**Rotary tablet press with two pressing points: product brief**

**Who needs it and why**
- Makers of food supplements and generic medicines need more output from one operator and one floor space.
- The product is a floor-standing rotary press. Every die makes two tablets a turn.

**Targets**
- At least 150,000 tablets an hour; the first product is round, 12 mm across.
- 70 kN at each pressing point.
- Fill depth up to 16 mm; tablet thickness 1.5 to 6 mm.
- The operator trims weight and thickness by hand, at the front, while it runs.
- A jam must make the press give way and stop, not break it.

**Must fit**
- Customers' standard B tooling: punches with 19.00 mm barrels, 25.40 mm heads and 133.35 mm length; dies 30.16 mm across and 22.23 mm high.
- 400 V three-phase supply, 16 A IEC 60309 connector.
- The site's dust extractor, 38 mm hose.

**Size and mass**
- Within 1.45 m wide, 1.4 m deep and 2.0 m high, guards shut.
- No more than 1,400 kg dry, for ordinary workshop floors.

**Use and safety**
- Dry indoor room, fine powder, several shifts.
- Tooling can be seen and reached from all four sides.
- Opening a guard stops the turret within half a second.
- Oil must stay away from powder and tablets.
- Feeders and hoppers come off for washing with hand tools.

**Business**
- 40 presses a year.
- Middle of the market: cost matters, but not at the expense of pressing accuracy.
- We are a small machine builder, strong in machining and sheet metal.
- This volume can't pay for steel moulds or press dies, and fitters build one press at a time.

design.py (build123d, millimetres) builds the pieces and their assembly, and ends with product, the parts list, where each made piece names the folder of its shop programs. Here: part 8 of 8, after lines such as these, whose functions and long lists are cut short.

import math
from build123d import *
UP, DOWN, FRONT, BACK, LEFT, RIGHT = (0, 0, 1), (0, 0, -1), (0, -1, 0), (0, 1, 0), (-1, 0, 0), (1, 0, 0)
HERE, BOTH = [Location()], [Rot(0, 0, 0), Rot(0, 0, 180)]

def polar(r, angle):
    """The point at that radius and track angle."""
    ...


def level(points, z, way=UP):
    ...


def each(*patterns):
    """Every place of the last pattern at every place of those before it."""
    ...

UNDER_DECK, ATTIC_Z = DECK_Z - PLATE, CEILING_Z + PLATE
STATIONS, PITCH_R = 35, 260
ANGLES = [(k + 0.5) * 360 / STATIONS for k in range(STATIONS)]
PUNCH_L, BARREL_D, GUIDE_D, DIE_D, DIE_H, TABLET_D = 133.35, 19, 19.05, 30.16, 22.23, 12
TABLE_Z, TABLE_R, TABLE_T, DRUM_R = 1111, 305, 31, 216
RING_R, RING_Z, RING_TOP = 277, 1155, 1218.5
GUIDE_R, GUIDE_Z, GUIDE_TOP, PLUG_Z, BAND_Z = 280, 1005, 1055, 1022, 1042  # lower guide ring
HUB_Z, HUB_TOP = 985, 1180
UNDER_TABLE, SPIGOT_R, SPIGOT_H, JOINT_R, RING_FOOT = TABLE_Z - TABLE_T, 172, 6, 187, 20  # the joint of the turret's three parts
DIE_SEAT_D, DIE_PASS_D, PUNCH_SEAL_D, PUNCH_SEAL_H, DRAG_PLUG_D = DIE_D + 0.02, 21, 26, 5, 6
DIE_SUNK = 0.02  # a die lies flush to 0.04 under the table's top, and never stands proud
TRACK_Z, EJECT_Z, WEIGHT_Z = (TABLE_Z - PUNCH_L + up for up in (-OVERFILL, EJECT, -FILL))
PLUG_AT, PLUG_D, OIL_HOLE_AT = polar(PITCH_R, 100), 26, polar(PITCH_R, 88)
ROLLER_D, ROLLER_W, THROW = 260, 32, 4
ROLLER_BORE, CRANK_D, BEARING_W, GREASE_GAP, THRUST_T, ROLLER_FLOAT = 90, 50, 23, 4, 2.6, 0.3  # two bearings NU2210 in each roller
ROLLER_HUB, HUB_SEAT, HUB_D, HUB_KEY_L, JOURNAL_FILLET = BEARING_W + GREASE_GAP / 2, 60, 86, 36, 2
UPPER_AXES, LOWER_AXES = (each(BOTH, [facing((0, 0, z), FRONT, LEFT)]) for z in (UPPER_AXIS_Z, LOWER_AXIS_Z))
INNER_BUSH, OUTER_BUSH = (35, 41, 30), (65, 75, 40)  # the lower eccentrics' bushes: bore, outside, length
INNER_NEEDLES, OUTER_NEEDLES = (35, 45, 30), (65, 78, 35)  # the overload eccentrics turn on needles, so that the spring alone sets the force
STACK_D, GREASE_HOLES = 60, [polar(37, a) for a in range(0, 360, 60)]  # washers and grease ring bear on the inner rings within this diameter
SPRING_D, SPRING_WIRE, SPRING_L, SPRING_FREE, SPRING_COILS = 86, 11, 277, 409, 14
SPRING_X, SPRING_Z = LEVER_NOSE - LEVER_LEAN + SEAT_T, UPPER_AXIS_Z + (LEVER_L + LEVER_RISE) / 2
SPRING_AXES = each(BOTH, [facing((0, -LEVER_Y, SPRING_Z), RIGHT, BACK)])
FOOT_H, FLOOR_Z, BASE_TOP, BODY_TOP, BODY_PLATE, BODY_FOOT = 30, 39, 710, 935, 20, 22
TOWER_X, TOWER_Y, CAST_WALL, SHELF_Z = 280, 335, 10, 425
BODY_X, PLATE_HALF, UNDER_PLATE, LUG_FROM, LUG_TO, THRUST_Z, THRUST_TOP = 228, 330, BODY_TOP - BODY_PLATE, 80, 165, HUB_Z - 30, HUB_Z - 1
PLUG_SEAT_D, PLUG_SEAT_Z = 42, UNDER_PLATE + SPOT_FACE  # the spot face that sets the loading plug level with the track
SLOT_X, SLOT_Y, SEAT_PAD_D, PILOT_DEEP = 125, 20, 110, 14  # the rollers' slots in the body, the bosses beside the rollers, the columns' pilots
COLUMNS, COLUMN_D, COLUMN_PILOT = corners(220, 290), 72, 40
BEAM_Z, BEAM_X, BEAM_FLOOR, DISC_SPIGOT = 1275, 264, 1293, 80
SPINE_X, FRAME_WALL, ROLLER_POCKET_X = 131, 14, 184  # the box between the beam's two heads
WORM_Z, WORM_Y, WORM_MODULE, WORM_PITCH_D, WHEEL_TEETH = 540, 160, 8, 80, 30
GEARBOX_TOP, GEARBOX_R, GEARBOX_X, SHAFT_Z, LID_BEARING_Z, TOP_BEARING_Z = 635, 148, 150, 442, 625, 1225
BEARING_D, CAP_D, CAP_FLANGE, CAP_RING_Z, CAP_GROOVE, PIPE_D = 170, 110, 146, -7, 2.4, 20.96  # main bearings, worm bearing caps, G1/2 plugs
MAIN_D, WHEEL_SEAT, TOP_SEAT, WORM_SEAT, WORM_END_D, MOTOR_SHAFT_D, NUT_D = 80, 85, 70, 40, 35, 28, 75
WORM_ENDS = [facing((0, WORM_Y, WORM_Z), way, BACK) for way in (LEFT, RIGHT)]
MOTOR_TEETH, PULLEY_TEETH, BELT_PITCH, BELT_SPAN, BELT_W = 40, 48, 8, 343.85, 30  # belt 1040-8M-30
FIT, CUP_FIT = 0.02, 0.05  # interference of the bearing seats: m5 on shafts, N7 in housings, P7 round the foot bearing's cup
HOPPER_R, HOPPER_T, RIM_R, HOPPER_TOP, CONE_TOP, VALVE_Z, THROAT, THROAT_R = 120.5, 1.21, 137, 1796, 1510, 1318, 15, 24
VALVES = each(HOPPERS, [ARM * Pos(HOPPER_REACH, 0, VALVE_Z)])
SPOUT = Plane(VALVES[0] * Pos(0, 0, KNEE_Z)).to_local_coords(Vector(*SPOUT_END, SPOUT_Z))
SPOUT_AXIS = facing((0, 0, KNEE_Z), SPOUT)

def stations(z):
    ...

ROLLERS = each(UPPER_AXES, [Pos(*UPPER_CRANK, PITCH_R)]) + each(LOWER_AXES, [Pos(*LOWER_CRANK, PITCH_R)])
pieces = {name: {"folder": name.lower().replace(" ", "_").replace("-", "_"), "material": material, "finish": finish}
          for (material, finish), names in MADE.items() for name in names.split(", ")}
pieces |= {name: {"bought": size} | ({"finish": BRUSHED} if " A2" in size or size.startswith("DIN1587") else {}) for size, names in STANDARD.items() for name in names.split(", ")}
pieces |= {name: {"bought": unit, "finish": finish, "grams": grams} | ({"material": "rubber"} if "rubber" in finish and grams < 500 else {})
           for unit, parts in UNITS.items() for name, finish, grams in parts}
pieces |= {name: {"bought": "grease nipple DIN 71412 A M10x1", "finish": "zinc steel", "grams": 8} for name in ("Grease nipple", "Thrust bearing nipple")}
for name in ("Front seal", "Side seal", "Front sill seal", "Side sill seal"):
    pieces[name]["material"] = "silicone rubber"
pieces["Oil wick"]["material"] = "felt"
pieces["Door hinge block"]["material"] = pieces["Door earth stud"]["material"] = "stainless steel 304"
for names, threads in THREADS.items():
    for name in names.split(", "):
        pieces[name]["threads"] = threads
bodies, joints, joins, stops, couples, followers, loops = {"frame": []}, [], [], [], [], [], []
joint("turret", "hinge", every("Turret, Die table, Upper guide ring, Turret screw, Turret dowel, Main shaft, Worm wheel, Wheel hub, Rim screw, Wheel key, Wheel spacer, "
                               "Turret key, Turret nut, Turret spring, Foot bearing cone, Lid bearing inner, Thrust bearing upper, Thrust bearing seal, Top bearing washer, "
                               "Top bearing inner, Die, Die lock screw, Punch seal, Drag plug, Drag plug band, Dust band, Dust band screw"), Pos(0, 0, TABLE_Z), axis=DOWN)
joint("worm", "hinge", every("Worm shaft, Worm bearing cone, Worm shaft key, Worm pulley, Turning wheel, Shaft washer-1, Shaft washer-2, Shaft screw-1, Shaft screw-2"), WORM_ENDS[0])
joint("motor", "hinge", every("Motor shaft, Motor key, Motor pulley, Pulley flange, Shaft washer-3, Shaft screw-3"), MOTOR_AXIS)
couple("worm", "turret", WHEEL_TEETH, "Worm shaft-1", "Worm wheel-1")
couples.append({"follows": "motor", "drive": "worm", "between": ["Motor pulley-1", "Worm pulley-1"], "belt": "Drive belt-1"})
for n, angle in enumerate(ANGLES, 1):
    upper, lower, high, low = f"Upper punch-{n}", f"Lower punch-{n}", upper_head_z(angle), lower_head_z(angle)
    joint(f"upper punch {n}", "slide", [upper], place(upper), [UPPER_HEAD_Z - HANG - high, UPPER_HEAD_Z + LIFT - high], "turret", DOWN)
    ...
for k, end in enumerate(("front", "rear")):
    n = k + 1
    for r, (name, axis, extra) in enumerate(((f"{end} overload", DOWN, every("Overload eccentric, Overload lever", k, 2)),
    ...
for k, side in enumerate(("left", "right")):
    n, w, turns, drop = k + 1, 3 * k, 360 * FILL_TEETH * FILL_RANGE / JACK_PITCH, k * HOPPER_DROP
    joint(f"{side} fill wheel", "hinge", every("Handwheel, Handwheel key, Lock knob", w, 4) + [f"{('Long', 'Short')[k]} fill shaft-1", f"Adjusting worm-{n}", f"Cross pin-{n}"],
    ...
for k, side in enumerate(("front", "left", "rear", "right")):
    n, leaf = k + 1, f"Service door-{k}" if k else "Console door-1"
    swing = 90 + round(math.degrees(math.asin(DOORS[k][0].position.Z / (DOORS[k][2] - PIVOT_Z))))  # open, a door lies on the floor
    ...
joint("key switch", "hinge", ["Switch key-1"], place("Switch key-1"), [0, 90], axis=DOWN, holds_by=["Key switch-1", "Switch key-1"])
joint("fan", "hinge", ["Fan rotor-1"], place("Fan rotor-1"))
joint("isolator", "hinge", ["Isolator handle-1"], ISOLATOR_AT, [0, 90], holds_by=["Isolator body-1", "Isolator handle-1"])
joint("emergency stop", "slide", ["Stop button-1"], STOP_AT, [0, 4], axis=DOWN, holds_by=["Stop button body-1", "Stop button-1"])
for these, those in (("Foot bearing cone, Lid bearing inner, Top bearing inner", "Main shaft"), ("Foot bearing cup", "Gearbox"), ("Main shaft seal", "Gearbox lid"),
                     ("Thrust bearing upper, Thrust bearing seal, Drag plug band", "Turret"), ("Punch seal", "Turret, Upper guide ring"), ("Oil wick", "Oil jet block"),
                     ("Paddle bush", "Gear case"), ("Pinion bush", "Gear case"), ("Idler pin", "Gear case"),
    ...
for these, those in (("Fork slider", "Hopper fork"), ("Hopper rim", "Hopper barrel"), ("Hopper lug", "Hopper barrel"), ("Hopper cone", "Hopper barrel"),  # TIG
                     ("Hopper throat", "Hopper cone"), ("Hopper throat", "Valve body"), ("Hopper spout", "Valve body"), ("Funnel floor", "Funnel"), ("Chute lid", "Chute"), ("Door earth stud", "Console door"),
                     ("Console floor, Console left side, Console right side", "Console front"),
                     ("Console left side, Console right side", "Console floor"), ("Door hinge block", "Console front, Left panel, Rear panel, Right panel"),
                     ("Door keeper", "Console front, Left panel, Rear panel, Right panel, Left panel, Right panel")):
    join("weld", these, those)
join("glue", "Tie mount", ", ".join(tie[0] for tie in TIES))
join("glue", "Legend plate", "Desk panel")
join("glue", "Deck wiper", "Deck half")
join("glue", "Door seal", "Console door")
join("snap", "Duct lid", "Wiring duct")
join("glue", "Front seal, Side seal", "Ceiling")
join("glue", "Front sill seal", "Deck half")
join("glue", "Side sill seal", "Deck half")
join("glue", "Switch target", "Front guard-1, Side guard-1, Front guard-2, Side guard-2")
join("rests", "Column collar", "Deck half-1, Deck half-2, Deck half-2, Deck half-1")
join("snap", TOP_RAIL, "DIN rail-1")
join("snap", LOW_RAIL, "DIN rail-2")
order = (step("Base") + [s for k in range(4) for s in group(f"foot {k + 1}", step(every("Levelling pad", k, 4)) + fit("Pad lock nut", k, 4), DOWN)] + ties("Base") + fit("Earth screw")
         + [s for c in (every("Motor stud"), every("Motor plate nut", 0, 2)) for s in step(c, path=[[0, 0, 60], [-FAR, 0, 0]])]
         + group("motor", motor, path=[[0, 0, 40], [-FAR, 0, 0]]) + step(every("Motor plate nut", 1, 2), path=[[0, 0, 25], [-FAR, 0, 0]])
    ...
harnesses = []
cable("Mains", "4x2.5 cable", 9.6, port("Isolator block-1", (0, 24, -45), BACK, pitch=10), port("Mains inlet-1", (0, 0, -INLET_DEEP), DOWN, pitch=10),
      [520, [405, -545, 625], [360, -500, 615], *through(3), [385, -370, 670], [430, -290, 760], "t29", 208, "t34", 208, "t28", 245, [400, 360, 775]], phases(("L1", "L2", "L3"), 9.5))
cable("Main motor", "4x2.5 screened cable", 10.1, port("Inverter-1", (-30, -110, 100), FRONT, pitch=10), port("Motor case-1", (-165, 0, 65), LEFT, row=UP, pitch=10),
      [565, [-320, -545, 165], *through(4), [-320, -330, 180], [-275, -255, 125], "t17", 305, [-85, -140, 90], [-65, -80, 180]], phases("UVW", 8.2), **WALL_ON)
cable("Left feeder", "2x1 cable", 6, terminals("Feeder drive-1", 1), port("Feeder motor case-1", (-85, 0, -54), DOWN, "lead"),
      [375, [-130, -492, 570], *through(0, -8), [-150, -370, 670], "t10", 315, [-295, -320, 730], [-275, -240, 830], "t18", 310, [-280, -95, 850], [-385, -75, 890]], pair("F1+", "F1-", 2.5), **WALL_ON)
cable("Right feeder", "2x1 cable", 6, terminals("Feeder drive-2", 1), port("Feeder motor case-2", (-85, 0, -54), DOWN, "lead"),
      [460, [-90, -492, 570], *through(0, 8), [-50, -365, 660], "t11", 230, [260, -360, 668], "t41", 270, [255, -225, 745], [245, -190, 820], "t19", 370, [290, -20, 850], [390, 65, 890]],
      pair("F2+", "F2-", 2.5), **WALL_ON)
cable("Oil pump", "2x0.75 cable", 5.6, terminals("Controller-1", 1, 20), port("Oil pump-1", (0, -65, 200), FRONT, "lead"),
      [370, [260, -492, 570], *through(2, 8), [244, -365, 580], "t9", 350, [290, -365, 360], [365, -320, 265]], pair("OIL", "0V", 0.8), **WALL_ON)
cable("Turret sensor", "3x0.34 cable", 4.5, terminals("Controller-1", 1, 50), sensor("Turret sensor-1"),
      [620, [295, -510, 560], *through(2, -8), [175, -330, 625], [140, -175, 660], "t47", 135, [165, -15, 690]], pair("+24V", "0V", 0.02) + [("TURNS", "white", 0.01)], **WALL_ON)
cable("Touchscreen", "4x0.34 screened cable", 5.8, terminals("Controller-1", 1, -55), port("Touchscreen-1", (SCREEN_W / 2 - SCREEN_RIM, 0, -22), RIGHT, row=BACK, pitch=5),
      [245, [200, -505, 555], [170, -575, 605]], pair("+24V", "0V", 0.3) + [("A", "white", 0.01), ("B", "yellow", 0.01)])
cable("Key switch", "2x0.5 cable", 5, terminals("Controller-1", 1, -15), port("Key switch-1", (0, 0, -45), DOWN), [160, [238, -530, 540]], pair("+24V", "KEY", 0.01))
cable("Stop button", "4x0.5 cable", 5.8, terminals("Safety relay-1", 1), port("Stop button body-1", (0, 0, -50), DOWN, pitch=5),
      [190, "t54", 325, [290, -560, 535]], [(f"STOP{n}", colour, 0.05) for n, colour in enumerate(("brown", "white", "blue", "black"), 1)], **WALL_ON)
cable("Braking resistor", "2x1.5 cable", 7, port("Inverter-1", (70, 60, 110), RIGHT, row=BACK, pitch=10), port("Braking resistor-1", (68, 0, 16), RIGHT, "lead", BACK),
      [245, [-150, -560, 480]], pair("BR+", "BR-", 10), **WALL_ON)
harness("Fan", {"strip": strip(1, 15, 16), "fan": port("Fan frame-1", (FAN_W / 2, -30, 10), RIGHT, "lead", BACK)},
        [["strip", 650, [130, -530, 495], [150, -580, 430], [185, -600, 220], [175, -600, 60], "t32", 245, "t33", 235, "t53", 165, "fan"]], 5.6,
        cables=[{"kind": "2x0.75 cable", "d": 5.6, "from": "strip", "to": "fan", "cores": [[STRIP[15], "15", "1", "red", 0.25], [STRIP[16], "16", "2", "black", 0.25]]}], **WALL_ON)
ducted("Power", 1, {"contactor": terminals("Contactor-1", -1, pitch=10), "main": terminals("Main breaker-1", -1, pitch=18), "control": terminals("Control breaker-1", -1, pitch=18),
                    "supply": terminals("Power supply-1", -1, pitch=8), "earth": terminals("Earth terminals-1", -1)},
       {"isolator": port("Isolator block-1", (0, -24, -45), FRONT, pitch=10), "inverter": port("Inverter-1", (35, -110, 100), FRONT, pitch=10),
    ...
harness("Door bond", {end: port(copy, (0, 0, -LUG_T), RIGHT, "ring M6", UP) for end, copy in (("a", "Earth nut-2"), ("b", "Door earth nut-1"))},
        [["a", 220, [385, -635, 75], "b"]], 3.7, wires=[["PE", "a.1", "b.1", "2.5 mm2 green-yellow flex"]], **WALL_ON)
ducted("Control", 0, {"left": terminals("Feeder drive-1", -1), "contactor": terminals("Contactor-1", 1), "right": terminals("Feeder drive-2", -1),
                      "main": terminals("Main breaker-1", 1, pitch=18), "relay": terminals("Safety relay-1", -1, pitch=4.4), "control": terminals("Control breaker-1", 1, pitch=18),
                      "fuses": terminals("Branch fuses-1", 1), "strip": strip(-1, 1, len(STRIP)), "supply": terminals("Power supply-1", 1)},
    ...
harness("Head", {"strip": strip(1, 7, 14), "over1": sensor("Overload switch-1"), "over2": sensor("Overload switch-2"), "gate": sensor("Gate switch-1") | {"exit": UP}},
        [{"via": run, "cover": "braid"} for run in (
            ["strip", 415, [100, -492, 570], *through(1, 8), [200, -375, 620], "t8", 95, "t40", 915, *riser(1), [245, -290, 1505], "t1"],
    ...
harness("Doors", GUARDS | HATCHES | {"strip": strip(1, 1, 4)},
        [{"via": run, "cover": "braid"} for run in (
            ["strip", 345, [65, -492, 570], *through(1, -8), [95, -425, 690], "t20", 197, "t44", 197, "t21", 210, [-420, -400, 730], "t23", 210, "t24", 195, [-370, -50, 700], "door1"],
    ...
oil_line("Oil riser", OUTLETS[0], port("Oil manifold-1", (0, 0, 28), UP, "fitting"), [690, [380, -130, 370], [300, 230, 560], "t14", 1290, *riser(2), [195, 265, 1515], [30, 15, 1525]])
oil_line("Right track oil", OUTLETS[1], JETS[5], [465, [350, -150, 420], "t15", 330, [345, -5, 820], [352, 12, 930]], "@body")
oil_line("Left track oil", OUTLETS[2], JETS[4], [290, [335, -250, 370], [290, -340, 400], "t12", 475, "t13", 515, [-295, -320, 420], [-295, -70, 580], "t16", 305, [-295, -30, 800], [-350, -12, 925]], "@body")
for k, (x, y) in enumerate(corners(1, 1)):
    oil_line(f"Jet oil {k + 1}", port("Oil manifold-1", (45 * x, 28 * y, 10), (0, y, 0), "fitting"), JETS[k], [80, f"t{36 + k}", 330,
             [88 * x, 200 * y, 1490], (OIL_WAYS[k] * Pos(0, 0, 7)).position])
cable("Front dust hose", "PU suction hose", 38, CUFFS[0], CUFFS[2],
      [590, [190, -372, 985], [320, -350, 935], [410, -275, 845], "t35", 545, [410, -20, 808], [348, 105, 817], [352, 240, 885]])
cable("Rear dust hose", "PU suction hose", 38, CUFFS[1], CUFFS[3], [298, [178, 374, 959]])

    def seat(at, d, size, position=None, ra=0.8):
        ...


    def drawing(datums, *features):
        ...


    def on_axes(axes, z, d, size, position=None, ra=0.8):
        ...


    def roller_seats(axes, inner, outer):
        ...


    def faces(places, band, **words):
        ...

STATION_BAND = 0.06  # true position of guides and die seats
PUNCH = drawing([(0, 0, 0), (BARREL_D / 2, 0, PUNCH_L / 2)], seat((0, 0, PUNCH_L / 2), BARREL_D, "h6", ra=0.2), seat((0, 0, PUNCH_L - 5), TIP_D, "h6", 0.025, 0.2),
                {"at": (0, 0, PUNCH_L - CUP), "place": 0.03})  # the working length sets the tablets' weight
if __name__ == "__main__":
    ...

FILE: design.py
    tolerances = {
        "Turret": drawing([(75, 0, HUB_Z), (-MAIN_D / 2, 0, TABLE_Z)], seat((0, 0, TABLE_Z), MAIN_D, "H7"), *on_axes(stations(GUIDE_Z), 30, GUIDE_D, "H7", STATION_BAND, 0.4)),
        "Die table": drawing([(TABLE_R - 15, 0, TABLE_Z), (SPIGOT_R, 0, TABLE_Z - TABLE_T / 2)], seat((0, 0, TABLE_Z - TABLE_T / 2), 2 * SPIGOT_R, "H7"),
                             *faces([Pos(DRUM_R, 0, UNDER_TABLE)], 0.02, ra=0.4), *on_axes(stations(TABLE_Z), -3, DIE_SEAT_D, "H6", STATION_BAND),
                             *faces(each(stations(TABLE_Z - DIE_SUNK - DIE_H), [Pos(DIE_PASS_D / 2 + 2, 0)]), 0.01)),
        "Upper guide ring": drawing([(DRUM_R - 5, 0, TABLE_Z), (SPIGOT_R, 0, TABLE_Z - 2)], *on_axes(stations(RING_Z), 30, GUIDE_D, "H7", STATION_BAND, 0.4)),
        "Upper punch": PUNCH, "Lower punch": PUNCH,
        "Die": drawing([(10, 0, -DIE_H), (DIE_D / 2, 0, -4)], seat((0, 0, -4), DIE_D, "h6", ra=0.4), seat((0, 0, -4), TABLET_D, "H6", 0.02, 0.1), *faces([Pos(10, 0, 0)], 0.01, ra=0.2)),
        "Main shaft": drawing([(0, 0, SHAFT_Z), (MAIN_D / 2, 0, SHAFT_Z + 20)], *(seat((0, 0, z + 12), d + FIT, "js5", ra=0.4) for z, d in ((SHAFT_Z, MAIN_D), (LID_BEARING_Z, MAIN_D), (TOP_BEARING_Z, TOP_SEAT)))),
        "Gearbox": drawing([(0, 0, SHELF_Z), (BEARING_D / 2, 0, SHAFT_Z + 20)], seat((0, 0, SHAFT_Z + 20), BEARING_D - CUP_FIT, "JS6"), *on_axes(WORM_ENDS, GEARBOX_X - 10, CAP_D, "H7", 0.05)),
        "Body": drawing([(BODY_X - 5, 0, BASE_TOP), (BEARING_D / 2, 0, THRUST_TOP - 6)], *roller_seats(LOWER_AXES, INNER_BUSH, OUTER_BUSH),
                        *on_axes(level(COLUMNS, UNDER_DECK), -PILOT_DEEP / 2, COLUMN_PILOT, "H7", 0.08),
                        *faces([Pos(-PITCH_R, 0, BODY_TOP)] + each(BOTH, [Pos(*PLUG_AT) * Pos(17, 0, PLUG_SEAT_Z)]), 0.05)),
        "Loading plug": drawing([(17, 0, 0), (PLUG_D / 2 - 0.1, 0, 30)], *faces([Pos(0, 0, TRACK_Z - PLUG_SEAT_Z)], 0.01, ra=0.4)),  # each is ground to its measured seat, level with the track within 0.05
        "Thrust washer": drawing([(STACK_D / 2 - 2, 0, 0), (CRANK_D / 2 - FIT, 0, 1.5)], *faces([Pos(ROLLER_BORE / 2, 0, z) for z in (ROLLER_FLOAT, ROLLER_FLOAT + THRUST_T)], 0.03)),
        "Grease ring": drawing([(STACK_D / 2 - 2, 0, 0)], *faces([Pos(0, STACK_D / 2 - 2, GREASE_GAP)], 0.03)),
        "Beam": drawing([(SPINE_X - 10, 0, BEAM_Z), (DISC_SPIGOT / 2, 0, BEAM_Z + 10)], *roller_seats(UPPER_AXES, INNER_NEEDLES, OUTER_NEEDLES), *on_axes(level(COLUMNS, BEAM_Z), 40, COLUMN_PILOT, "H7", 0.08)),
        "Pressure roller": drawing([(52, 0, -ROLLER_HUB), (ROLLER_BORE / 2, 0, 0)], seat((0, 0, 0), ROLLER_BORE - FIT, "JS6"), seat((0, 0, 0), ROLLER_D, "h7", 0.02, 0.2),
                                   *faces([Pos(52, 0, ROLLER_HUB)], 0.05)),
        "together": [["Base", "Body"], ["Base", "Gearbox"], ["Turret", "Die table"], ["Die table", "Upper guide ring"], ["Turret", "Upper guide ring"]],  # dowelled once aligned
    }

    # ============================================================ product
    REDUCTION = WHEEL_TEETH * PULLEY_TEETH / MOTOR_TEETH
    MOTOR_RPM, MOTOR_TORQUE, EFFICIENCY, FORCE = 1440, 26.5, 0.72, 80000
    TURN = 90
    RUN = {"turret": TURN, "left paddle": 3 * TURN, "right paddle": 3 * TURN} | {f"{end} {which} roller": s * TURN * 2 * PITCH_R / ROLLER_D for end in ("front", "rear") for which, s in (("upper", -1), ("lower", 1))}
    product = {
        "name": "double-sided rotary tablet press",
        "yearly": 40,
        "pieces": pieces, "bodies": bodies, "joins": joins, "joints": joints, "stops": stops, "loops": loops, "couples": couples, "followers": followers,
        "springs": [{"copy": f"Overload spring-{k + 1}", "from": [f"{end} spring seat", (SPRING_AXES[k] * Pos(0, 0, SPRING_X)).position],
                     "to": ["frame", (SPRING_AXES[k] * Pos(0, 0, SPRING_X + SPRING_L)).position]} for k, end in enumerate(("front", "rear"))],
        "drives": [{"joint": "turret", "by": ["Motor case-1", "Motor shaft-1"], "rated": round(MOTOR_TORQUE * REDUCTION * EFFICIENCY),
                    "peak": round(1.5 * MOTOR_TORQUE * REDUCTION * EFFICIENCY), "speed": 6 * MOTOR_RPM / REDUCTION, "brake": False}]
                  + [{"joint": f"{side} paddle", "by": [f"Feeder motor case-{n}", f"Feeder motor shaft-{n}"], "rated": 1.8, "peak": 3,
                      "speed": 720, "brake": False} for n, side in enumerate(("left", "right"), 1)]
                  + [{"joint": "fan", "by": ["Fan frame-1", "Fan rotor-1"], "rated": 0.01, "peak": 0.02, "speed": 18000, "brake": False}],
        "tools": [{"on": "Die-1", "at": [*polar(PITCH_R + 10, ANGLES[0]), TABLE_Z], "payload_kg": 0.001}],  # a tablet
        "fills": [{"in": "Gearbox-1", "of": "mineral oil", "litres": 5.9}],  # to the middle of the sight glass and of the worm
        "carries": [{"on": [f"Hopper cone-{n}"], "newtons": 100} for n in (1, 2)],  # 15 litres of granules each
        "harnesses": harnesses, "order": order, "tolerances": tolerances,
        "show": [{"move": RUN | {"left fill wheel": 180, "front thickness wheel": -180}, "seconds": 3.5, "steady": True},  # weight and thickness are trimmed while it runs
                 {"move": {"front guard": 90, "left guard": 90, "right guard": 90}, "seconds": 1.5}],
        "spec": {"size": [1280, 1225, HOPPER_TOP], "grams": 1143000,
                 "volts": 400, "watts": 4500, "rpm": MOTOR_RPM,
                 "loads": [{"on": f"Pressure roller-{n}", "newtons": FORCE, "way": UP if n < 3 else DOWN, "at": ROLLERS[n - 1].position} for n in range(1, 5)],
                 "flows": [{"of": "granules", "bar": 0, "in": (valve * Pos(0, 0, 2 * THROAT)).position, "out": (valve * SPOUT_AXIS * Pos(0, 0, SPOUT.length - 10)).position,
                            "open": {f"{side} valve": 0}, "shut": {f"{side} valve": 90}, "bore": 12} for side, valve in zip(("left", "right"), VALVES)],
                 "mates": [["Motor plate-1", "IEC 112M base"], ["Motor pulley-1", "keyed hub 28"], ["Worm pulley-1", "keyed hub 35"], ["Desk panel-1", "22 hole"]]},
    }
